Subject: Braking resistor for our small wall-cabinet drives

Hello,

We build control cabinets for hoists and conveyors. When a motor slows, its drive has to get rid of the returned energy, and we need an enclosed braking resistor for this. We expect to take 20,000 a year.

The drive asks for 100 ohm, within 10%. It connects the resistor at 785 V DC for up to 0.4 s per stop, at most one stop every 100 s. Cabinet air reaches 40 °C, and there is no fan. Cable ducts run close by, so the case must stay below 100 °C in this duty.

The resistor screws to our earthed 2 mm steel plate, which has M4 threads at 154 x 40 mm. It may take up 190 x 80 x 35 mm (length, width, height), not counting its wiring, and weigh 650 g. The drive's screw terminals are 400 mm away and take 1.5 mm² wire-end ferrules. Our earth wire ends in an M4 ring lug.

If the resistor is slowly overloaded, it must break our contactor's control circuit (24 V DC, 5 W) before the case passes 150 °C. That wiring ends in push-on receptacles for 2.8 x 0.5 mm tabs. We want to be able to replace whatever does this without scrapping the resistor.

Live parts must withstand 2.5 kV AC to the case for one minute, also after a winter in an unheated store where cabinets sweat. If the drive fails and leaves the resistor connected, it may be ruined, but it must not throw out flame or expose live metal.

You make power resistors, so you know your shop better than we do. As we understand it, assembly is by hand at benches, and tools for large pieces have to open in a straight line, without sliding cores.

Regards,
Purchasing, cabinet division

# The design

## What one stop does

At 785 V, 100 ohm draws 7.85 A, or 785² / 100 = 6.16 kW. A stop of 0.4 s puts in 2.46 kJ. One every 100 s makes a mean of 25 W, and I set the rating at 32 W.

There are two separate heat problems. The resistance material must survive the pulse even if no heat leaves it in 0.4 s. The case must then shed the mean power without a fan.

## Enough wire, in a low case

Nickel-chromium 80/20 wire of 0.4 mm has 8.7 ohm/m, so 100 ohm takes 11.5 m, or 12.1 g. With no heat lost, a stop heats it by 2,460 J / (12.1 g x 0.45 J/gK) = 450 K. It starts near 110 °C (an estimate), so it peaks at about 560 °C at most, far below its melting point of about 1,400 °C.

The fixing holes limit the body. Between M4 screw heads of 8 mm there are 154 − 8 = 146 mm. I make the body 138 mm long.

| Choice | Taken | Alternative | Why it loses |
|---|---|---|---|
| Wire | 0.4 mm, 12.1 g | 0.3 mm, which would fit on one core | 3.8 g could heat by about 1,400 K in one stop, past its melting point |
| Element | Two 12 mm cores side by side, in series | One 12 mm core | 296 turns at 0.61 mm take 180 mm; the body has at most 146 mm |
| | | One thicker core in a 146 mm body | The coil grows to about 23 mm and the case, with the same fins, to about 40 mm high; the limit is 35 mm |
| Case | Finned tub, open at the mounting face | Finned extrusion with end caps | Two end joints to seal, and separate feet to reach the 154 mm holes |
| | | Tub open at the top | The fins sit on a loose lid, so their heat must cross a joint |
| Overheat contact | Switch outside, on the wall | Switch buried beside the wire | Reacts sooner, but cannot be replaced |

Each core carries 148 turns over 90 mm, at a mean diameter of 12.4 mm: 148 x π x 12.4 mm x 8.7 ohm/m = 50.2 ohm. Two make 100.3 ohm.

## Getting the heat out

The seven grooves between eight fins add about 80 cm² to some 210 cm² of plain outside surface. From this surface alone, in still air at 10 W/m²K, 25 W would still raise the case by 25 / (10 x 0.029) = 86 K, to about 125 °C. That is over the limit, so the steel plate has to take part of the heat. The underside is therefore flat, and the cover is sunk only 0.1 mm, so that it cannot lift the flanges off the plate.

Cement fills the tub round the cores. It carries heat, keeps the turns apart and tolerates the wire's peak, which a silicone potting would not. The cores sit 8.5 mm off centre, toward the end away from the leads. This leaves 25 mm between core and end wall for the joints and a cooler exit.

## Keeping 785 V off the case

Cement is porous, so I add mica wherever the cement is thin. At the lead end, which has no mica, the crimps are over 14 mm from the wall. A folded mica trough, 0.4 mm thick, covers the roof, both sides and the far end, and a flat mica lid closes the open side. The closest live metal is the wire where it climbs onto the terminal bands. It has 2.0 mm of cement plus the mica above and beside it, and 2.7 mm of cement plus silicone and mica below.

Two ceramic spacers hold these gaps while the cement is wet. Their pegs enter the core bores, and their feet fit between the trough's folds. Low toes on the housing's ribs centre the trough.

A 1 mm layer of silicone over the dried cement shuts out damp. The trough's rim ends inside this layer.

## Joints and leads

Solder could melt, so every inner joint is welded or crimped. A stainless band springs onto each core end and takes the wire. Its narrowest section is 1.1 x 0.5 mm, which 7.85 A heats by about 15 K in 0.4 s. A nickel link joins the two far bands, and the leads' crimp terminals are welded to the near ones.

Each lead makes an S-bend in the cement, which takes any pull, and leaves through a silicone bushing. The bushings' notches are open to the mounting face, so the casting die needs no slide.

## Pieces

| Piece | Material | Process and what it asks |
|---|---|---|
| Housing | Aluminium A380 | Die casting: 2° draft, 3 mm walls, rounded edges; then drilled and tapped |
| Cover | Aluminium 5052-H32, 2 mm | Pierced and blanked, then countersunk: 3.1 mm holes, over one thickness wide |
| Core (2) | Steatite | Extruded, cut and chamfered green, fired: one section |
| Spacer (2) | Steatite | Dry-pressed, fired: no undercut along the stroke |
| Winding (2) | Nichrome | Wound in one spaced layer |
| Terminal band (4) | Stainless spring steel 301, 0.5 mm | Progressive die, then curled |
| Link | Nickel 200, 0.5 mm | Blanked flat |
| Liner, liner lid | Mica sheet, 0.4 mm | Steel-rule die; liner folded hot |
| Bushing (2) | Silicone | Compression-moulded |
| Fill | Ceramic cement | Poured from the open side, dried at up to 150 °C |
| Seal | Two-part silicone | Poured, cured by heat under the cover |

**Bought:** thermal reed switch, AWG16 leads with glass-braided silicone insulation, crimp terminals, woven glass sleeves, ferrules, screws and washers.

The switch opens at 130 °C and is rated 110 V, 6 W. Its M3 screw engages 4.1 mm in a rib of the front wall. The earth screw stands on an 8 mm boss on the far flange, reached from above. With a 1 mm lug fitted, it engages 6.2 mm.

## Order of assembly

1. Spring two bands onto each core, wind the wire and weld its ends.
2. Put both cores in a jig, weld on the link and measure the resistance.
3. Crimp and weld the lead terminals, slide the sleeves over the joints and cement in the spacers.
4. Lay the housing on its fins and fit the bushings and liner.
5. Thread the leads out through the bushings as the element goes down.
6. Pour the cement and dry it with its whole face open.
7. Pour the seal, lay in the lid, screw on the cover and cure.
8. Crimp the ferrules and fit the switch and earth screw.
9. Test resistance, insulation and switch.

## Check against the request

| Target | Verdict |
|---|---|
| 100 ohm within 10% | Met at nominal size, 100.3 ohm; scatter to be tested on every unit |
| 0.4 s pulse every 100 s | Met by calculation: at most a 450 K rise, 25 W mean against a 32 W rating |
| Case below 100 °C | To be tested; estimated at about 80 °C on the plate at 25 W |
| 190 x 80 x 35 mm | Met: 170 x 70 x 30 mm, measured over the switch tabs |
| M4 threads at 154 x 40 mm | Met, with 5 mm holes |
| 650 g | Met by calculation: 545 g with leads |
| 400 mm reach, 1.5 mm² ferrules | Met: 472 and 489 mm from the bushings |
| M4 earth lug | Met |
| Control circuit broken before 150 °C | Contact rating and tabs met; opening nominally at 130 °C, case temperature to be tested |
| Replaceable overheat contact | Met: one screw and two push-on tabs |
| 2.5 kV AC, also after damp storage | To be tested |
| Safe if left connected | To be tested |
| 20,000 a year, straight-opening tools, hand assembly | Met for the tooling: the housing die needs no slide; bench output to be tested |

**Trade-offs I accept**

- The switch guards against slow overload only. Left on at 785 V, the wire can heat by up to about 1,100 K/s and melt in little more than a second, before the case is hot enough to open the switch. The cement then has to quench the arc, and I hold back release until resistors left connected at 785 V have thrown out no flame and exposed no live metal.
- The resistor needs its plate. In free air at 32 W, with the underside cooling too, the case is estimated at 125 °C, where the switch may trip.
- The reeds close again on cooling, so the control circuit must latch off.
- Nothing inside the case can be repaired.

design.py (build123d, millimetres) builds the pieces and their assembly, and ends with product, the parts list, where each made piece names the folder of its shop programs. Its other words: joins: how the copies of a body hold; flexible: thin and springy; order: each copy with the way it comes from, and how far; stands: false if it is held, hung or bolted down; mounted: what a wall, door or bench holds; in_place: wound, tied or threaded where it sits; yearly: how many are made in a year; spec: the ratings, loads, sizes and flows of such a product; tools: tool points with their payload; harnesses: wires and cables with their ends, holds and runs, cut to length.

FILE: design.py
"""Braking resistor, 100 ohm, 32 W: two wound cores in series, cemented and sealed into a mica-lined, finned die-cast tub."""
from collections import namedtuple
from functools import cache
from math import cos, pi, radians, sin, sqrt, tan

from build123d import *
from build123d.topology import topo_explore_connected_faces


# Ratings
OHMS, WATTS, VOLTS = 100, 32, 785  # mean watts at 40 C, screwed to a metal plate; volts DC
AMPS = round(sqrt(WATTS / OHMS), 2)

# Housing
LENGTH, WIDTH, HEIGHT = 170, 60, 30
BODY_L, DRAFT, EDGE_R = 138, 2, 1
SLOPE = tan(radians(DRAFT))
FLANGE_T, FLANGE_TIP_W, FLANGE_CORNER_R, FLANGE_ROOT_R = 3, 51, 2.5, 1.5
FIXING_D, FIXING_PITCH = 5, (154, 40)  # clearance for M4 screws
FINS, FIN_PITCH, FIN_H, FIN_TIP, FIN_DRAFT, FIN_END_R = 8, 8, 6, 2, 8, 2.5
PADS = [(-BODY_L / 2, -55), (-16.5, -8), (35, 43.5)]  # from, to: flats across the middle groove
PAD_R = 2
WALL, ROOF, INSIDE_R, ROOM_R = 3, 2, 1.5, 2.5
ROOF_Z = HEIGHT - FIN_H - ROOF
ROOM_L, ROOM_W = BODY_L - 2 * WALL, WIDTH - 2 * WALL
RIB_W, RIB_REACH, RIB_PITCH = 5, 5.5, 103  # four ribs take the cover's screws, a fifth the switch's
TOE_W, TOE_REACH, TOE_H = 2.5, 8, 3  # low toes on the four centre the liner, and let the cement pass
EARTH_X, EARTH_Y, BOSS_D, BOSS_H, PIN_D, PIN_DRAFT = 74.5, 9, 10, 8, 3, 1.5  # the earth screw's cored boss on the far flange

# Cover, mica, seal and fill
COVER_Z, COVER_T, COVER_GAP, LEDGE = 0.1, 2, 0.25, 1.5  # sunk only by its tolerance, so that it never lifts the flanges
REBATE_L, REBATE_W, SEAT_Z = ROOM_L + 2 * LEDGE, ROOM_W + 2 * LEDGE, COVER_Z + COVER_T
COVER_L, COVER_W = REBATE_L - 2 * COVER_GAP, REBATE_W - 2 * COVER_GAP
COVER_GRID = (RIB_PITCH, ROOM_W - 2 * RIB_REACH + RIB_W, 2, 2)
COVER_HOLE_D, COUNTERSINK_D = 3.1, 5.7  # for ISO 10642 M2.5
MICA_T, FOLD_R = 0.4, INSIDE_R  # the folds' outside radius
LINER_L, LINER_W, LINER_H = 127, 34.6, 19.4  # the trough's sides and flat floor; its rim stands in the seal
FOLD_SETBACK = FOLD_R * tan(radians(45 - DRAFT / 2))
FLAP_X = ROOM_L / 2 - ROOF_Z * SLOPE  # its flap lies on the end wall
LID_L, LID_W, LID_R = 129, 42, 1
SEAL_T = 1
FILL_Z = SEAT_Z + SEAL_T

# Bushings
LEAD_Y, LEAD_Z, LEAD_D = 14, 11.5, 2.9
BUSHING_R, BUSHING_LIP, BUSHING_EDGE_R = 4.5, 2, 0.8
NOTCH_R, WINDOW_GAP = 3, 0.3
BUSHING_BORE, BUSHING_SQUEEZE, BUSHING_PINCH = 2.7, 0.2, 0.2  # as moulded: tight on lead, notch and wall
WALL_X = -BODY_L / 2 + LEAD_Z * SLOPE  # outside of the end wall, at the leads' height

# Element
CORE_D, CORE_BORE, CORE_L, CORE_CHAMFER = 12, 4, 98, 0.5
CORE_X, CORE_Y, CORE_Z = 8.5, 9.8, 12.7  # set toward the far end, which leaves a cool end for the leads
BAND_T, BAND_W, BAND_WRAP, BAND_TAIL, TAIL_W = 0.5, 4, 320, 1.6, 2.4
BAND_GRIP = 0.6  # curled this much under the core's diameter, and sprung on over its chamfer
BAND_R = CORE_D / 2 - 0.04  # inside, as it sits: pressing on the core
TAB_L, TAB_RELIEF, STRIP_R = 4, 0.8, 0.3
BAND_FLAT = [(-TAIL_W, 0), (-TAIL_W, -BAND_TAIL), (TAB_L, -BAND_TAIL), (TAB_L, BAND_TAIL),  # tail and tab, up to the curl
             (TAB_RELIEF, BAND_TAIL), (TAB_RELIEF, -BAND_T), (0, -BAND_T), (0, 0)]
LINK_L, LINK_W, LINK_T = 2 * (CORE_Y + BAND_TAIL), 3.5, 0.5
WIRE_D, WIRE_OHMS_PER_M = 0.4, 8.7  # nickel-chromium 80/20
WINDING_L = CORE_L - 2 * BAND_W
TURNS = round(1000 * OHMS / 2 / WIRE_OHMS_PER_M / (pi * (CORE_D + WIRE_D)))
LAP_TURNS, LAP_L, CLIMB_L = 2, 1.2, 0.8  # the wire climbs onto each band, and is welded there
SPACER_W, SPACER_H, SPACER_T, SPACER_R, PEG_D, PEG_L = 28, 12.3, 5, FOLD_R - MICA_T, 3.6, 4

# Lead joints
CRIMP_D, CRIMP_L, BLADE_W, BLADE_T, BLADE_L, BLADE_LAP = 3.2, 5, 2.8, 0.8, 5, 3.5
SLEEVE_D, SLEEVE_BORE, SLEEVE_L = 5.3, 4.5, 13  # from the core's end, over tab, weld and crimp, onto the insulation
CRIMP_X = CORE_X - CORE_L / 2 - TAB_L + BLADE_LAP - BLADE_L - CRIMP_L  # the barrel's mouth
CRIMP_Z = CORE_Z - BAND_R + CRIMP_D / 2
SLEEVE_Z = CRIMP_Z - 0.55  # below the barrel's axis, to take in the tab
STRAIGHT_L = 1  # the lead is stiff this far behind the barrel

# Thermal switch
SWITCH_Z, SWITCH_L, SWITCH_W, SWITCH_H, SWITCH_R, SWITCH_OFFSET = 7, 22.5, 6, 6.5, 0.3, 7.2
EAR_W, EAR_R, EAR_ARC, EAR_T, EAR_HOLE_D = 17.5, 3.8, 100, 1.5, 3.2
SPADE_W, SPADE_T, SPADE_X, SPADE_FOOT, SPADE_TOP, SPADE_HOLE_D = 2.8, 0.5, 12.8, 3, 10.5, 1.3  # IEC 61210 tab 2.8 x 0.5

# Screws ISO 7045 and ISO 10642 (M2.5), spring washers DIN 137 A (M3, pressed flat) and DIN 7980, plain washers ISO 7089
Screw = namedtuple("Screw", "d length tap_drill head_d head_h")
M2_5, M3, M4 = Screw(2.5, 8, 2.05, 5.6, 1.55), Screw(3, 6, 2.5, 5.6, 2.4), Screw(4, 10, 3.3, 8, 3.1)
RECESS_W, RECESS_DEPTH, SOCKET_AF, SOCKET_DEPTH, SPLIT_W = 0.8, 1.5, 1.5, 1.1, 0.2
RUN_OUT = 1.8  # drilled past the blind ISO 261 threads: the short run-out of DIN 76
Washer = namedtuple("Washer", "outside bore t")
M3_SPRING, M4_SPRING, M4_PLAIN = Washer(6, 3.2, 0.4), Washer(7, 4.1, 1.2), Washer(9, 4.3, 0.8)

# Ferrules DIN 46228-4, 1.5 x 8, as crimped
COLLAR_D, COLLAR_BORE, COLLAR_L, COLLAR_CONE = 4, 3.5, 6, 1.5
BARREL_W, BARREL_T, BARREL_R, BARREL_L = 2.1, 1.3, 0.3, 8
INDENTS, INDENT_PITCH, INDENT_DEPTH = 4, 1.5, 0.2

LEAD_WIRE = "AWG16 white silicone glass braid 1000 V"
LEAD_STEPS, NEAR_L, FAR_L = 80, 472, 489
NEAR_END, NEAR_RISE = (-15, -126.5, 16), 31
FAR_END, FAR_RISE = (-15.5, -130, 21), 39
NEAR_WAY = [
    (-77.5, -13, 13.5), (-89, -16.5, 19), (-97.5, -30.5, 19), (-102.5, -58.5, 15), (-99.5, -83, 10), (-88, -106.5, 5.5),
    (-68, -127, 2), (-47, -137.5, 2), (-25.5, -149.5, 8), (-9, -158.5, 9.5), (2.5, -157.5, 7), (10.5, -148.5, 7.5),
    (10.5, -133.5, 8), (4, -116, 4.5), (-9.5, -107.5, 3.5), (-25, -107.5, 5), (-39.5, -118.5, 6.5), (-47, -133.5, 7.5),
    (-44, -145, 6.5), (-31.5, -152, 4.5), (-11, -154.5, 8), (4.5, -157.5, 10), (12.5, -153, 6), (12.5, -142, 2.5),
    (6, -132, 4)]
FAR_WAY = [
    (-77.5, 12, 11.5), (-91, 1, 11), (-100.5, -22.5, 10), (-104.5, -51.5, 8.5), (-100.5, -86.5, 6.5),
    (-91.5, -108, 5.5), (-74, -127.5, 2.5), (-54, -138.5, 2), (-36, -146.5, 6.5), (-20, -156.5, 7.5), (-5.5, -157.5, 5),
    (4.5, -151.5, 6.5), (8, -141, 9.5), (5, -124.5, 6.5), (-4.5, -114, 4), (-20, -110, 3), (-37, -114, 3),
    (-47, -125, 4.5), (-50, -139.5, 6), (-43.5, -150, 4.5), (-28.5, -156.5, 3.5), (-11, -155, 4), (5, -154, 10),
    (13, -150.5, 9), (14.5, -142, 5.5), (6.5, -135, 6)]

ON_BASE = (Align.CENTER, Align.CENTER, Align.MIN)

# Places of the copies
CORE_PLACES = [Pos(CORE_X, side * CORE_Y, CORE_Z) for side in (-1, 1)]
CORE_ENDS = [Rot(0, 0, turn) * Pos(CORE_L / 2, 0) for turn in (180, 0)]
BAND_PLACES = [core * end for end in CORE_ENDS for core in CORE_PLACES]
LINK_PLACE = Pos(CORE_X + CORE_L / 2 + TAB_L - LINK_W / 2, 0, CORE_Z - BAND_R)
SPACER_PLACES = [Pos(CORE_X, 0, CORE_Z) * end for end in CORE_ENDS]
LINER_PLACE, LID_PLACE = Pos(0, 0, ROOF_Z) * Rot(180, 0, 0), Pos((LID_L - LINER_L) / 2, 0, SEAT_Z)
BUSHING_PLACES = [Pos(WALL_X, side * LEAD_Y, LEAD_Z) for side in (-1, 1)]
CRIMP_PLACES = [Pos(CRIMP_X, side * CORE_Y, CRIMP_Z) for side in (-1, 1)]
SLEEVE_PLACES = [Pos(CORE_X - (CORE_L + SLEEVE_L) / 2, side * CORE_Y, SLEEVE_Z) for side in (-1, 1)]
COVER_SEATS = [hole * Pos(0, 0, SEAT_Z) * Rot(180, 0, 0) for hole in GridLocations(*COVER_GRID)]
SWITCH_PLACE = Pos(0, -WIDTH / 2 + SWITCH_Z * SLOPE, SWITCH_Z) * Rot(90 - DRAFT, 0, 0)
EARTH_PLACE = Pos(EARTH_X, EARTH_Y, BOSS_H)  # an M4 ring lug goes between its plain washers
TAPPED = [(SWITCH_PLACE, M3, 5), *[(seat, M2_5, 7) for seat in COVER_SEATS]]  # blind, with the thread's depth
SPADE_PLACES = [SWITCH_PLACE * Pos(0, SWITCH_OFFSET) * Rot(0, 0, turn) for turn in (0, 180)]
FERRULE_PLACES = [Pos(end) * Rot(0, rise - 90, 0) for end, rise in ((NEAR_END, NEAR_RISE), (FAR_END, FAR_RISE))]


def arch(radius):
    """A round top about the lead, with drafted sides down to the mounting face."""
    shoulder = (radius * cos(radians(DRAFT)), radius * sin(radians(DRAFT)))
    with BuildSketch() as outline:
        with BuildLine():
            Polyline((0, -LEAD_Z), (shoulder[0] + (LEAD_Z + shoulder[1]) * SLOPE, -LEAD_Z), shoulder)
            mirror(about=Plane.YZ)
            ThreePointArc(shoulder, (0, radius), (-shoulder[0], shoulder[1]))
        make_face()
    return outline.sketch


def tube(outside, bore, length):
    """A tube along x, about its middle."""
    with BuildPart() as part:
        with BuildSketch(Plane.YZ):
            Circle(outside / 2)
            Circle(bore / 2, mode=Mode.SUBTRACT)
        extrude(amount=length / 2, both=True)
    return part.part


def is_sharp(edge, part):
    """Whether two faces meet at an angle along this edge."""
    a, b = (Face(face).normal_at(edge @ 0.5) for face in topo_explore_connected_faces(edge, part))
    return abs(a.dot(b)) < 0.9


@cache
def room():
    """The hollow of the tub, between its ribs."""
    with BuildPart() as hollow:
        with BuildSketch() as mouth:
            RectangleRounded(ROOM_L, ROOM_W, ROOM_R)
            with Locations(*GridLocations(RIB_PITCH, ROOM_W, 2, 2), (0, -ROOM_W / 2)):
                SlotOverall(2 * RIB_REACH, RIB_W, rotation=90, mode=Mode.SUBTRACT)
            rows = mouth.vertices().filter_by(lambda v: abs(v.X) < RIB_PITCH / 2 + RIB_W).group_by(Axis.Y)
            fillet(rows[0] + rows[-1], ROOM_R)
        extrude(amount=ROOF_Z)
        draft(hollow.faces().filter_by(Axis.Z, reverse=True), Plane.XY, DRAFT)
        fillet(hollow.edges().group_by(Axis.Z)[-1], INSIDE_R)
        with BuildSketch(Plane.XY.offset(ROOF_Z).reverse()):
            with GridLocations(RIB_PITCH, ROOM_W, 2, 2):
                SlotOverall(2 * TOE_REACH, TOE_W, rotation=90)
        extrude(amount=TOE_H, taper=2 * DRAFT, mode=Mode.SUBTRACT)
    return hollow.part


def rebate():
    """The cover's seat, on the ribs and on a ledge all round."""
    with BuildPart() as seat:
        with BuildSketch():
            RectangleRounded(REBATE_L, REBATE_W, ROOM_R)
        extrude(amount=SEAT_Z, taper=DRAFT)
    return seat.part


def body():
    """The drafted block that the tub and its fins fill."""
    with BuildPart() as block:
        with BuildSketch():
            Rectangle(BODY_L, WIDTH)
        extrude(amount=HEIGHT, taper=DRAFT)
        fillet(block.edges().group_by(Axis.Z)[-1].filter_by(Axis.Y), FIN_END_R)
    return block.part


def notches():
    """The bushings' seats in the end wall, open toward the mounting face."""
    with BuildPart() as seats:
        with BuildSketch(Plane.YZ.offset(-BODY_L / 2)):
            with Locations((-LEAD_Y, LEAD_Z), (LEAD_Y, LEAD_Z)):
                add(arch(NOTCH_R))
        extrude(amount=2 * WALL)
    return seats.part


def earth_boss():
    """It stands on the flange, tied to the end wall."""
    with BuildPart() as boss:
        with BuildSketch():
            with Locations((EARTH_X + BOSS_D / 2, EARTH_Y)):
                SlotOverall(2 * BOSS_D, BOSS_D, align=(Align.MAX, Align.CENTER))
        extrude(amount=BOSS_H, taper=DRAFT)
    return boss.part


def make_housing(tapped=True):
    with BuildPart() as housing:
        add(body())
        # Flanges, which narrow from the foot of their fillets
        with BuildSketch() as plan:
            root = BODY_L / 2 + FLANGE_ROOT_R + EDGE_R
            Polygon((0, 0), (LENGTH / 2, 0), (LENGTH / 2, FLANGE_TIP_W / 2), (root, WIDTH / 2), (0, WIDTH / 2), align=None)
            mirror(about=Plane.YZ)
            mirror(about=Plane.XZ)
            fillet(plan.vertices(), FLANGE_CORNER_R)
        extrude(amount=FLANGE_T, taper=DRAFT)
        roots = housing.edges().filter_by(Axis.Y).filter_by_position(Axis.Z, FLANGE_T - 0.1, FLANGE_T + 0.1)
        fillet(roots.sort_by(SortBy.LENGTH)[-2:], FLANGE_ROOT_R)
        # Grooves between the fins; the pads break the middle one
        with BuildSketch(Plane.XY.offset(HEIGHT)) as grooves:
            with GridLocations(0, FIN_PITCH, 1, FINS - 1):
                Rectangle(LENGTH, FIN_PITCH - FIN_TIP)
            for start, end in PADS:
                with Locations(((start + end) / 2, 0)):
                    Rectangle(end - start, FIN_PITCH, mode=Mode.SUBTRACT)
            fillet(grooves.vertices(), PAD_R)
        extrude([-face for face in grooves.sketch.faces()], amount=FIN_H, taper=FIN_DRAFT, mode=Mode.SUBTRACT)
        floors = housing.faces().filter_by(Axis.Z).group_by(Axis.Z)[-2]
        fillet([e for e in floors.edges() if abs(e.center().X) < ROOM_L / 2], EDGE_R)
        # One blend runs round flanges, corners and fins
        fillet([e for e in housing.edges() if e.center().Z > FLANGE_T / 2 and is_sharp(e, housing.part)], EDGE_R)
        # Earth boss, with a cored hole
        add(earth_boss())
        fillet(housing.edges(Select.NEW).filter_by_position(Axis.Z, FLANGE_T / 2, HEIGHT), EDGE_R)
        with BuildSketch(EARTH_PLACE * Rot(180, 0, 0)):
            Circle(PIN_D / 2)
        extrude(amount=BOSS_H, taper=PIN_DRAFT, mode=Mode.SUBTRACT)
        # Hollow and fixing holes
        add([room(), rebate()], mode=Mode.SUBTRACT)
        with GridLocations(*FIXING_PITCH, 2, 2):
            Hole(FIXING_D / 2)
        # Notches for the bushings, and windows in the flange for their outer lips
        add(notches(), mode=Mode.SUBTRACT)
        with BuildSketch():
            with Locations((-BODY_L / 2, -LEAD_Y), (-BODY_L / 2, LEAD_Y)):
                Rectangle(BUSHING_LIP + WINDOW_GAP, 2 * (BUSHING_R + LEAD_Z * SLOPE + WINDOW_GAP), align=(Align.MAX, Align.CENTER))
        extrude(amount=LEAD_Z, taper=-DRAFT, mode=Mode.SUBTRACT)
        # Tapped holes: blind in the ribs for switch and cover, through the boss for the earth screw
        if tapped:
            for place, screw, depth in TAPPED:
                with Locations(place):
                    CounterBoreHole(screw.tap_drill / 2, screw.d / 2, depth, depth + RUN_OUT)
            with Locations(EARTH_PLACE):
                Hole(M4.d / 2)
    return housing.part


@cache
def make_core():
    with BuildPart() as core:
        add(tube(CORE_D, CORE_BORE, CORE_L))
        chamfer(core.edges().filter_by(GeomType.CIRCLE).group_by(SortBy.RADIUS)[-1], CORE_CHAMFER)
    return core.part


@cache
def make_winding():
    """The room of one spaced layer of wire, whose last turns lie on the bands."""
    end, low, high = WINDING_L / 2, CORE_D / 2, BAND_R + BAND_T
    with BuildPart() as winding:
        with BuildSketch():
            Polygon((0, low), (end, low), (end, high), (end + LAP_L, high), (end + LAP_L, high + WIRE_D),
                    (end - CLIMB_L, high + WIRE_D), (end - CLIMB_L, low + WIRE_D), (0, low + WIRE_D), align=None)
            mirror(about=Plane.YZ)
        revolve(axis=Axis.X)
    return winding.part


@cache
def make_band():
    """A strip curled round the core, which ends at x = 0. Its flat tail carries a tab out past that end."""
    with BuildPart() as band:
        with BuildSketch(Plane.XZ):
            with Locations((0, -BAND_R)):
                Rectangle(BAND_W, BAND_T, align=Align.MAX)
        revolve(axis=Axis.X, revolution_arc=BAND_WRAP)
        with BuildSketch(Plane.XY.offset(-BAND_R)) as tail:
            Polygon(*BAND_FLAT, align=None)
            fillet(tail.vertices().filter_by(lambda v: abs(v.Y) > STRIP_R), STRIP_R)
        extrude(amount=-BAND_T)
    return band.part


@cache
def make_link():
    with BuildPart() as link:
        with BuildSketch():
            RectangleRounded(LINK_W, LINK_L, STRIP_R)
        extrude(amount=LINK_T)
    return link.part


def make_lead_terminal():
    """A blade, and its barrel with the strands that fill it. The lead enters at x = 0."""
    with BuildPart() as terminal:
        with BuildSketch(Plane.YZ):
            Circle(CRIMP_D / 2)
        extrude(amount=CRIMP_L)
        with Locations((0, 0, -CRIMP_D / 2)):
            Box(CRIMP_L + BLADE_L, BLADE_W, BLADE_T, align=(Align.MIN, Align.CENTER, Align.MIN))
    return terminal.part


@cache
def make_spacer():
    """A block with a peg in the bore of each core: its foot stands between the liner's folds, and centres the element."""
    with BuildPart() as spacer:
        with BuildSketch(Plane.YZ):
            with Locations((0, ROOF_Z - MICA_T - CORE_Z)):
                RectangleRounded(SPACER_W, SPACER_H, SPACER_R, align=(Align.CENTER, Align.MAX))
                SlotOverall(LINER_W + 2 * SPACER_R, 2 * SPACER_R, align=(Align.CENTER, Align.MAX))
            with Locations((0, SLEEVE_Z - CORE_Z)), GridLocations(2 * CORE_Y, 0, 2, 1):  # seats for the sleeves
                Circle(SLEEVE_D / 2, mode=Mode.SUBTRACT)
        extrude(amount=SPACER_T)
        with BuildSketch(Plane.YZ):
            with GridLocations(2 * CORE_Y, 0, 2, 1):
                Circle(PEG_D / 2)
        extrude(amount=-PEG_L)
        chamfer(spacer.edges().group_by(Axis.X)[0], CORE_CHAMFER)
    return spacer.part


@cache
def make_liner():
    """A folded mica trough that lies on its floor, with a flap across the far end."""
    with BuildPart() as liner:
        for plane, reach, length in ((Plane.YZ, LINER_W / 2 + FOLD_SETBACK, LINER_L), (Plane.XZ, FLAP_X, LINER_W)):
            with BuildSketch(plane):
                for inset, mode in ((0, Mode.ADD), (MICA_T, Mode.SUBTRACT)):
                    with BuildLine():
                        fold = FilletPolyline((0, inset), (reach - inset, inset), (reach - inset + (LINER_H - inset) * SLOPE, LINER_H),
                                              radius=FOLD_R - inset)
                        Polyline(fold @ 1, (0, LINER_H), fold @ 0)
                    make_face(mode=mode)
            extrude(amount=length / 2, both=True)
        mirror(about=Plane.XZ)
    return liner.part


@cache
def make_liner_lid():
    with BuildPart() as lid:
        with BuildSketch():
            RectangleRounded(LID_L, LID_W, LID_R)
        extrude(amount=MICA_T)
    return lid.part


@cache
def make_bushing():
    """An arched grommet. Its two lips lean with the end wall between them."""
    outside = Plane.YZ.rotated((0, DRAFT, 0))
    with BuildPart() as bushing:
        with BuildSketch(outside.offset(-BUSHING_LIP), outside.offset(WALL - BUSHING_PINCH)):
            add(arch(BUSHING_R))
        extrude(amount=BUSHING_LIP)
        ends = bushing.faces().filter_by(outside).sort_by(Axis.X)
        fillet(ends[0].edges() + ends[-1].edges(), BUSHING_EDGE_R)
        with BuildSketch(Plane.YZ.offset(WALL / 2)):
            add(arch(NOTCH_R + BUSHING_SQUEEZE))
        extrude(amount=(WALL + BUSHING_LIP) / 2, both=True)
        split(bisect_by=Plane.XY.offset(COVER_Z - LEAD_Z))
        with Locations((-REBATE_L / 2 - WALL_X, 0, SEAT_Z - LEAD_Z)):  # the cover bears on this step
            Box(COVER_L, COVER_W, SEAT_Z, align=(Align.MIN, Align.CENTER, Align.MAX), mode=Mode.SUBTRACT)
        with Locations(Plane.YZ):
            Hole(BUSHING_BORE / 2)
    return bushing.part


@cache
def make_sleeve():
    return tube(SLEEVE_D, SLEEVE_BORE, SLEEVE_L)


def crank(n):
    """The S-bend of a lead from its crimp to its bushing. The cement sets round it, and takes the pull."""
    start, end = CRIMP_PLACES[n - 1].position, BUSHING_PLACES[n - 1].position + (WALL, 0, 0)
    reach = Vector((end.X - start.X) / 3, 0, 0)
    return Bezier(start, start + reach, end - reach, end)


def make_fill():
    """Cement: all the room that the element and the leads leave, up to the seal."""
    buried = [(make_winding(), CORE_PLACES), (make_band(), BAND_PLACES), (make_link(), [LINK_PLACE]),
              (make_spacer(), SPACER_PLACES), (make_liner(), [LINER_PLACE]), (make_bushing(), BUSHING_PLACES)]
    rods = [(CORE_D, CORE_L, CORE_PLACES), (SLEEVE_D, SLEEVE_L, SLEEVE_PLACES), (LEAD_D, 2 * WALL, BUSHING_PLACES),
            (2 * (BAND_R + BAND_T), BAND_W, [band * Pos(-BAND_W / 2, 0) for band in BAND_PLACES])]
    with BuildPart() as fill:
        add(room())
        split(bisect_by=Plane.XY.offset(FILL_Z))
        # What seeps under the liner's folds, into the sleeves and into the bands' slits is left out
        with BuildSketch(Plane.YZ), Locations((0, ROOF_Z - FOLD_SETBACK)):
            for inset, mode in ((0, Mode.ADD), (MICA_T, Mode.SUBTRACT)):
                Rectangle(LINER_W + 2 * (FOLD_SETBACK - inset), FOLD_SETBACK - inset, align=(Align.CENTER, Align.MIN), mode=mode)
        extrude(amount=LINER_L / 2, both=True, mode=Mode.SUBTRACT)
        for diameter, length, places in rods:
            with Locations(*places):
                Cylinder(diameter / 2, length, rotation=(0, 90, 0), mode=Mode.SUBTRACT)
        for piece, places in buried:
            with Locations(*places):
                add(piece, mode=Mode.SUBTRACT)
        for path in (crank(1), crank(2)):
            with BuildSketch(path ^ 0):
                Circle(LEAD_D / 2)
            sweep(path=path, mode=Mode.SUBTRACT)
    return fill.part


def make_seal():
    """Silicone, from the dried cement to the cover. It shuts out damp, and closes the seam between liner and lid."""
    with BuildPart() as seal:
        add(room())
        split(bisect_by=Plane.XY.offset(SEAT_Z))
        split(bisect_by=Plane.XY.offset(FILL_Z), keep=Keep.BOTTOM)
        add([LINER_PLACE * make_liner(), LID_PLACE * make_liner_lid(), *[place * make_bushing() for place in BUSHING_PLACES]],
            mode=Mode.SUBTRACT)
    return seal.part


def make_cover():
    with BuildPart() as cover:
        with BuildSketch():
            RectangleRounded(COVER_L, COVER_W, ROOM_R)
        extrude(amount=COVER_T)
        with Locations(Plane.XY.reverse()), GridLocations(*COVER_GRID):
            CounterSinkHole(COVER_HOLE_D / 2, COUNTERSINK_D / 2, counter_sink_angle=90)
    return cover.part


def make_cover_screw():
    with BuildPart() as screw:
        with BuildSketch(Plane.XZ):
            Polygon((0, 0), (0, -M2_5.length), (M2_5.d / 2, -M2_5.length), (M2_5.d / 2, -M2_5.head_h), (M2_5.head_d / 2, 0), align=None)
        revolve()
        with BuildSketch():
            RegularPolygon(SOCKET_AF / 2, 6, major_radius=False)
        extrude(amount=-SOCKET_DEPTH, mode=Mode.SUBTRACT)
    return screw.part


def make_switch():
    """The reed switch's case. It lies on z = 0, with its screw hole on the axis."""
    with BuildPart() as switch:
        with Locations((0, SWITCH_OFFSET)):
            Box(SWITCH_L, SWITCH_W, SWITCH_H, align=ON_BASE)
        fillet(switch.edges().filter_by_position(Axis.Z, EAR_T, SWITCH_H), SWITCH_R)
        with BuildSketch():
            with BuildLine():
                root = SWITCH_OFFSET - SWITCH_W / 2
                nose = CenterArc((0, 0), EAR_R, 270 - EAR_ARC / 2, EAR_ARC)
                Polyline(nose @ 1, (EAR_W / 2, root), (-EAR_W / 2, root), nose @ 0)
            make_face()
        extrude(amount=EAR_T)
        Hole(EAR_HOLE_D / 2)
    return switch.part


def make_switch_tab():
    with BuildPart() as tab:
        with BuildSketch(Plane.XZ) as side:
            Polygon((SWITCH_L / 2, SPADE_FOOT), (SPADE_X, SPADE_FOOT), (SPADE_X, SPADE_TOP), (SPADE_X - SPADE_T, SPADE_TOP),
                    (SPADE_X - SPADE_T, SPADE_FOOT + SPADE_T), (SWITCH_L / 2, SPADE_FOOT + SPADE_T), align=None)
            outer, inner = side.vertices().sort_by_distance((SPADE_X, SPADE_FOOT, 0))[:2]
            fillet(outer, 2 * SPADE_T)
            fillet(side.vertices().sort_by_distance(inner)[0], SPADE_T)
        extrude(amount=SPADE_W / 2, both=True)
        chamfer(tab.edges().group_by(Axis.Z)[-1].filter_by(Axis.X), SPADE_T)
        with Locations(Plane.YZ), Locations((0, SPADE_TOP - 1.5 * SPADE_HOLE_D)):
            Hole(SPADE_HOLE_D / 2, SPADE_X)
    return tab.part


def make_screw(size):
    with BuildPart() as screw:
        with BuildSketch(Plane.XZ):
            with BuildLine():
                side = Polyline((0, size.head_h), (0, -size.length), (size.d / 2, -size.length), (size.d / 2, 0),
                                (size.head_d / 2, 0), (size.head_d / 2, size.head_h / 2))
                TangentArc(side @ 0, side @ 1, tangent=(1, 0))
            make_face()
        revolve()
        for turn in (45, 135):  # cross recess
            with BuildSketch(Plane.XY.offset(size.head_h).reverse()):
                Rectangle(size.d, RECESS_W, rotation=turn)
            extrude(amount=RECESS_DEPTH, taper=5, mode=Mode.SUBTRACT)
    return screw.part


def make_washer(size, slit=False):
    with BuildPart() as washer:
        Cylinder(size.outside / 2, size.t, align=ON_BASE)
        Hole(size.bore / 2)
        if slit:  # pressed flat
            Box(size.outside, SPLIT_W, size.t, align=(Align.MIN, Align.CENTER, Align.MIN), mode=Mode.SUBTRACT)
    return washer.part


def make_ferrule_collar():
    """The lead enters at z = 0."""
    with BuildPart() as collar:
        Cylinder(COLLAR_D / 2, COLLAR_L - COLLAR_CONE, align=ON_BASE)
        Hole(COLLAR_BORE / 2)
        with Locations((0, 0, COLLAR_L - COLLAR_CONE)):
            Cone(COLLAR_D / 2, LEAD_D / 2, COLLAR_CONE, align=ON_BASE)
        with BuildSketch():
            RectangleRounded(BARREL_W, BARREL_T, BARREL_R)
        extrude(amount=COLLAR_L, mode=Mode.SUBTRACT)
    return collar.part


def make_ferrule():
    """The copper tube and the strands that fill it."""
    with BuildPart() as barrel:
        with BuildSketch(Plane.XY.offset(COLLAR_L - COLLAR_CONE)):
            RectangleRounded(BARREL_W, BARREL_T, BARREL_R)
        extrude(amount=COLLAR_CONE + BARREL_L)
        with Locations([(0, side * BARREL_T / 2, COLLAR_L + (i + 1) * INDENT_PITCH) for i in range(INDENTS) for side in (-1, 1)]):
            Box(BARREL_W / 2, 2 * INDENT_DEPTH, INDENT_PITCH / 2, mode=Mode.SUBTRACT)
    return barrel.part


def lead(name, n, net, way, length):
    """One lead: crimped in its terminal, cranked in the cement, threaded through its bushing, and only then given its ferrule."""
    y, ferrule = BUSHING_PLACES[n - 1].position.Y, Plane(FERRULE_PLACES[n - 1]).offset(COLLAR_L - COLLAR_CONE)
    grip, bend = (WALL_X + WALL / 2, y, LEAD_Z), crank(n)
    course = Spline(grip, (WALL_X - BUSHING_LIP, y, LEAD_Z), *way, *[ferrule.offset(-i * COLLAR_L).origin for i in (2, 1, 0)])
    points = [list(course @ (i / LEAD_STEPS)) for i in range(2, LEAD_STEPS - 1)]
    return {
        "name": name, "after": "@element",
        "ends": {"crimp": {"on": f"Terminal band-{n}", "drawn": f"Lead terminal-{n}", "by": "spade 2.8",
                           "at": list(bend @ 0), "out": [-1, 0, 0]},
                 "drive": {"drawn": f"Ferrule-{n}", "by": "ferrule", "at": list(ferrule.origin), "out": list(-ferrule.z_dir),
                           "fitted_in_place": True}},
        "holds": {"bushing": {"by": f"Bushing-{n}", "at": grip, "along": [-1, 0, 0]}},
        "runs": [["crimp", round(bend.length - STRAIGHT_L + WALL / 2, 1), "bushing"],
                 {"via": ["bushing", length, *points, "drive"], "dressed": True}],
        "wires": [[net, "crimp.1", "drive.1", LEAD_WIRE, AMPS]]}


if __name__ == "__main__":
    assembly = Compound(children=[
        Location() * make_housing(),  # Housing-1
        LINER_PLACE * make_liner(),  # Liner-1
        *[place * make_spacer() for place in SPACER_PLACES],  # Spacer
        *[place * make_core() for place in CORE_PLACES],  # Core
        *[place * make_winding() for place in CORE_PLACES],  # Winding
        *[place * make_band() for place in BAND_PLACES],  # Terminal band
        LINK_PLACE * make_link(),  # Link-1
        *[place * make_lead_terminal() for place in CRIMP_PLACES],  # Lead terminal
        *[place * make_sleeve() for place in SLEEVE_PLACES],  # Joint sleeve
        *[place * make_bushing() for place in BUSHING_PLACES],  # Bushing
        Location() * make_fill(),  # Fill-1
        Location() * make_seal(),  # Seal-1
        LID_PLACE * make_liner_lid(),  # Liner lid-1
        Pos(0, 0, COVER_Z) * make_cover(),  # Cover-1
        *[seat * Pos(0, 0, COVER_T - (COUNTERSINK_D - M2_5.head_d) / 2) * make_cover_screw() for seat in COVER_SEATS],  # Cover screw
        SWITCH_PLACE * make_switch(),  # Thermal switch-1
        *[place * make_switch_tab() for place in SPADE_PLACES],  # Switch tab
        SWITCH_PLACE * Pos(0, 0, EAR_T) * make_washer(M3_SPRING),  # Lock washer-1
        SWITCH_PLACE * Pos(0, 0, EAR_T + M3_SPRING.t) * make_screw(M3),  # Switch screw-1
        *[EARTH_PLACE * Pos(0, 0, i * M4_PLAIN.t) * make_washer(M4_PLAIN) for i in range(2)],  # Earth washer
        EARTH_PLACE * Pos(0, 0, 2 * M4_PLAIN.t) * make_washer(M4_SPRING, slit=True),  # Earth lock washer-1
        EARTH_PLACE * Pos(0, 0, 2 * M4_PLAIN.t + M4_SPRING.t) * make_screw(M4),  # Earth screw-1
        *[place * make_ferrule() for place in FERRULE_PLACES],  # Ferrule
        *[place * make_ferrule_collar() for place in FERRULE_PLACES],  # Ferrule collar
    ])

SWITCH = "thermal reed switch, opens at 130 C, 110 V 6 W, tabs 2.8 x 0.5"
FERRULE = "insulated wire-end ferrule 1.5 mm2, DIN 46228-4"
BELOW, ABOVE, FRONT = [0, 0, -1], [0, 0, 1], list(Plane(SWITCH_PLACE).z_dir)

product = {
    "name": "Finned aluminium braking resistor",
    "yearly": 20000,
    "pieces": {
        "Housing": {"folder": "housing", "material": "aluminium A380", "finish": "aluminium"},
        "Liner": {"folder": "liner", "material": "mica sheet", "finish": "#b9a98a plastic"},
        "Liner lid": {"folder": "liner_lid", "material": "mica sheet", "finish": "#b9a98a plastic"},
        "Spacer": {"folder": "spacer", "material": "ceramic steatite", "finish": "#ece6d6 plastic"},
        "Core": {"folder": "core", "material": "ceramic steatite", "finish": "#ece6d6 plastic"},
        "Winding": {"folder": "winding", "material": "nichrome", "finish": "steel", "flexible": True},
        "Terminal band": {"folder": "band", "material": "stainless spring steel 301", "finish": "stainless steel", "flexible": True},
        "Link": {"folder": "link", "material": "nickel alloy 200", "finish": "nickel"},
        "Bushing": {"folder": "bushing", "material": "silicone", "finish": "#dcdedb rubber"},
        "Fill": {"folder": "fill", "material": "cement", "finish": "#d8d4c8 plastic"},
        "Seal": {"folder": "seal", "material": "silicone", "finish": "#dcdedb rubber"},
        "Cover": {"folder": "cover", "material": "aluminium 5052-H32", "finish": "aluminium"},
        "Cover screw": {"bought": "ISO10642 M2.5x8", "finish": "zinc steel"},
        "Lead terminal": {"bought": "bare high-temperature crimp terminal 1.5 mm2, blade 2.8 x 0.8", "material": "steel DC01",
                          "finish": "nickel", "grams": 0.4},
        "Joint sleeve": {"bought": "woven glass sleeving 4.5 x 0.4", "material": "glass fibre", "finish": "white plastic", "grams": 0.1},
        "Thermal switch": {"bought": SWITCH, "material": "PPS-GF40", "finish": "black plastic", "grams": 2},
        "Switch tab": {"bought": SWITCH, "material": "brass C260", "finish": "tin", "grams": 0.1},
        "Lock washer": {"bought": "curved spring washer M3, DIN 137 A, 3.2 x 6 x 0.4", "material": "zinc steel",
                        "finish": "zinc steel", "grams": 0.06},
        "Switch screw": {"bought": "ISO7045 M3x6", "finish": "zinc steel"},
        "Earth washer": {"bought": "ISO7089 M4", "finish": "zinc steel"},
        "Earth lock washer": {"bought": "spring lock washer M4, DIN 7980, square section, 4.1 x 7 x 1.2", "material": "zinc steel",
                              "finish": "zinc steel", "grams": 0.2},
        "Earth screw": {"bought": "ISO7045 M4x10", "finish": "zinc steel"},
        "Ferrule": {"bought": FERRULE, "material": "copper", "finish": "tin", "grams": 0.1},
        "Ferrule collar": {"bought": FERRULE, "material": "PP", "finish": "#9b9fa2 plastic", "grams": 0.05}},
    "joins": [
        *[[f"Terminal band-{n + end}", f"Core-{n}", "clamp"] for n in (1, 2) for end in (0, 2)],  # by their own spring
        *[[f"Winding-{n}", f"Terminal band-{n + end}", "weld"] for n in (1, 2) for end in (0, 2)],  # laser, from outside
        *[["Link-1", f"Terminal band-{n}", "weld"] for n in (3, 4)],  # spot welds
        *[[f"Lead terminal-{n}", f"Terminal band-{n}", "weld"] for n in (1, 2)],  # spot welds
        *[[f"Spacer-{end}", f"Core-{n}", "glue"] for n in (1, 2) for end in (1, 2)],
        *[["Fill-1", f"{piece}-{n}", "glue"] for piece in ("Core", "Winding", "Spacer", "Joint sleeve") for n in (1, 2)],
        *[["Fill-1", copy, "glue"] for copy in ("Liner-1", "Housing-1")],
        ["Seal-1", "Housing-1", "glue"],  # the silicone bonds as it cures
        *[[f"Ferrule-{n}", f"Ferrule collar-{n}", "press"] for n in (1, 2)]],  # sold as one part
    "harnesses": [lead("Near lead", 1, "PA", NEAR_WAY, NEAR_L), lead("Far lead", 2, "PB", FAR_WAY, FAR_L)],
    "order": [
        {"group": "element", "steps": [
            {"put": ["Core-1", "Core-2"]},  # each is banded and wound alone, then both go into a jig
            {"put": ["Terminal band-1", "Terminal band-2"], "from": [-1, 0, 0], "travel": 15},
            {"put": ["Terminal band-3", "Terminal band-4"], "from": [1, 0, 0], "travel": 15},
            {"put": ["Winding-1", "Winding-2"], "in_place": "wound"},
            {"put": ["Link-1"], "from": ABOVE, "travel": 20},
            {"put": ["Lead terminal-1", "Lead terminal-2"], "from": ABOVE, "travel": 15},  # each is crimped on its lead before
            {"put": ["Joint sleeve-1", "Joint sleeve-2"], "from": [-1, 0, 0], "travel": 20},
            {"put": ["Spacer-1"], "from": [-1, 0, 0], "travel": 20},
            {"put": ["Spacer-2"], "from": [1, 0, 0], "travel": 20}]},
        {"put": ["Housing-1"]},  # it lies on its fins until the cover is on
        {"put": ["Bushing-1", "Bushing-2"], "from": [-SLOPE, 0, -1], "travel": 30},  # still without their leads
        {"put": ["Liner-1"], "from": BELOW, "travel": 30},
        # The leads' plain ends are threaded out through the seated bushings, and drawn on as the element goes down
        {"put": ["@element"], "from": BELOW, "travel": 30},
        {"put": ["Fill-1"], "in_place": "poured"},  # and dried with its whole face open
        {"put": ["Seal-1"], "in_place": "poured"},
        {"put": ["Liner lid-1"], "from": BELOW, "travel": 15},  # into the wet silicone
        {"put": ["Cover-1"], "from": BELOW, "travel": 15},
        {"put": [f"Cover screw-{n}" for n in (1, 2, 3, 4)], "from": BELOW, "travel": 15},
        *[{"put": [f"Ferrule-{n}", f"Ferrule collar-{n}"], "from": list(Plane(place).z_dir), "travel": 15}
          for n, place in enumerate(FERRULE_PLACES, 1)],
        {"put": ["Thermal switch-1", "Switch tab-1", "Switch tab-2"], "from": FRONT, "travel": 15},
        *[{"put": [copy], "from": FRONT, "travel": 20} for copy in ("Lock washer-1", "Switch screw-1")],
        *[{"put": [copy], "from": ABOVE, "travel": 20}
          for copy in ("Earth washer-1", "Earth washer-2", "Earth lock washer-1", "Earth screw-1")]],
    "stands": False, "mounted": ["Housing-1"],
    # The installer puts the earth wire on the earth screw, and wires the switch's tabs into the line contactor's circuit.
    "spec": {"volts": VOLTS, "hz": 0, "amps": AMPS, "ohms": OHMS, "watts": WATTS, "watts_lost": WATTS, "cooling": "AN", "ip": 0,
             "ka": 5, "bil_kv": 4,  # assumed; the drive's fuses clear an earth fault
             # At the rated watts and 40 C the housing reaches 90 C on a 2 mm steel plate and 125 C in free air;
             # the wire is 35 K hotter, the seal 15 K and the leads' insulation 5 K
             "hot": {"Winding-1": 160, "Winding-2": 160},  # steady, in free air; a braking pulse briefly heats the wire further
             "size": [LENGTH, None, HEIGHT], "grams": 545,  # with the leads
             "mates": [["Housing-1", "holes 154 x 40"], *[[f"Switch tab-{n}", "tab 2.8 x 0.5"] for n in (1, 2)],
                       *[[f"Ferrule-{n}", "ferrule 1.5 mm2"] for n in (1, 2)]],
             "swap": {"pull": [0, 0, 1], "grip": "Housing-1", "release": "four M4 screws", "live": False, "tools": True}},
}
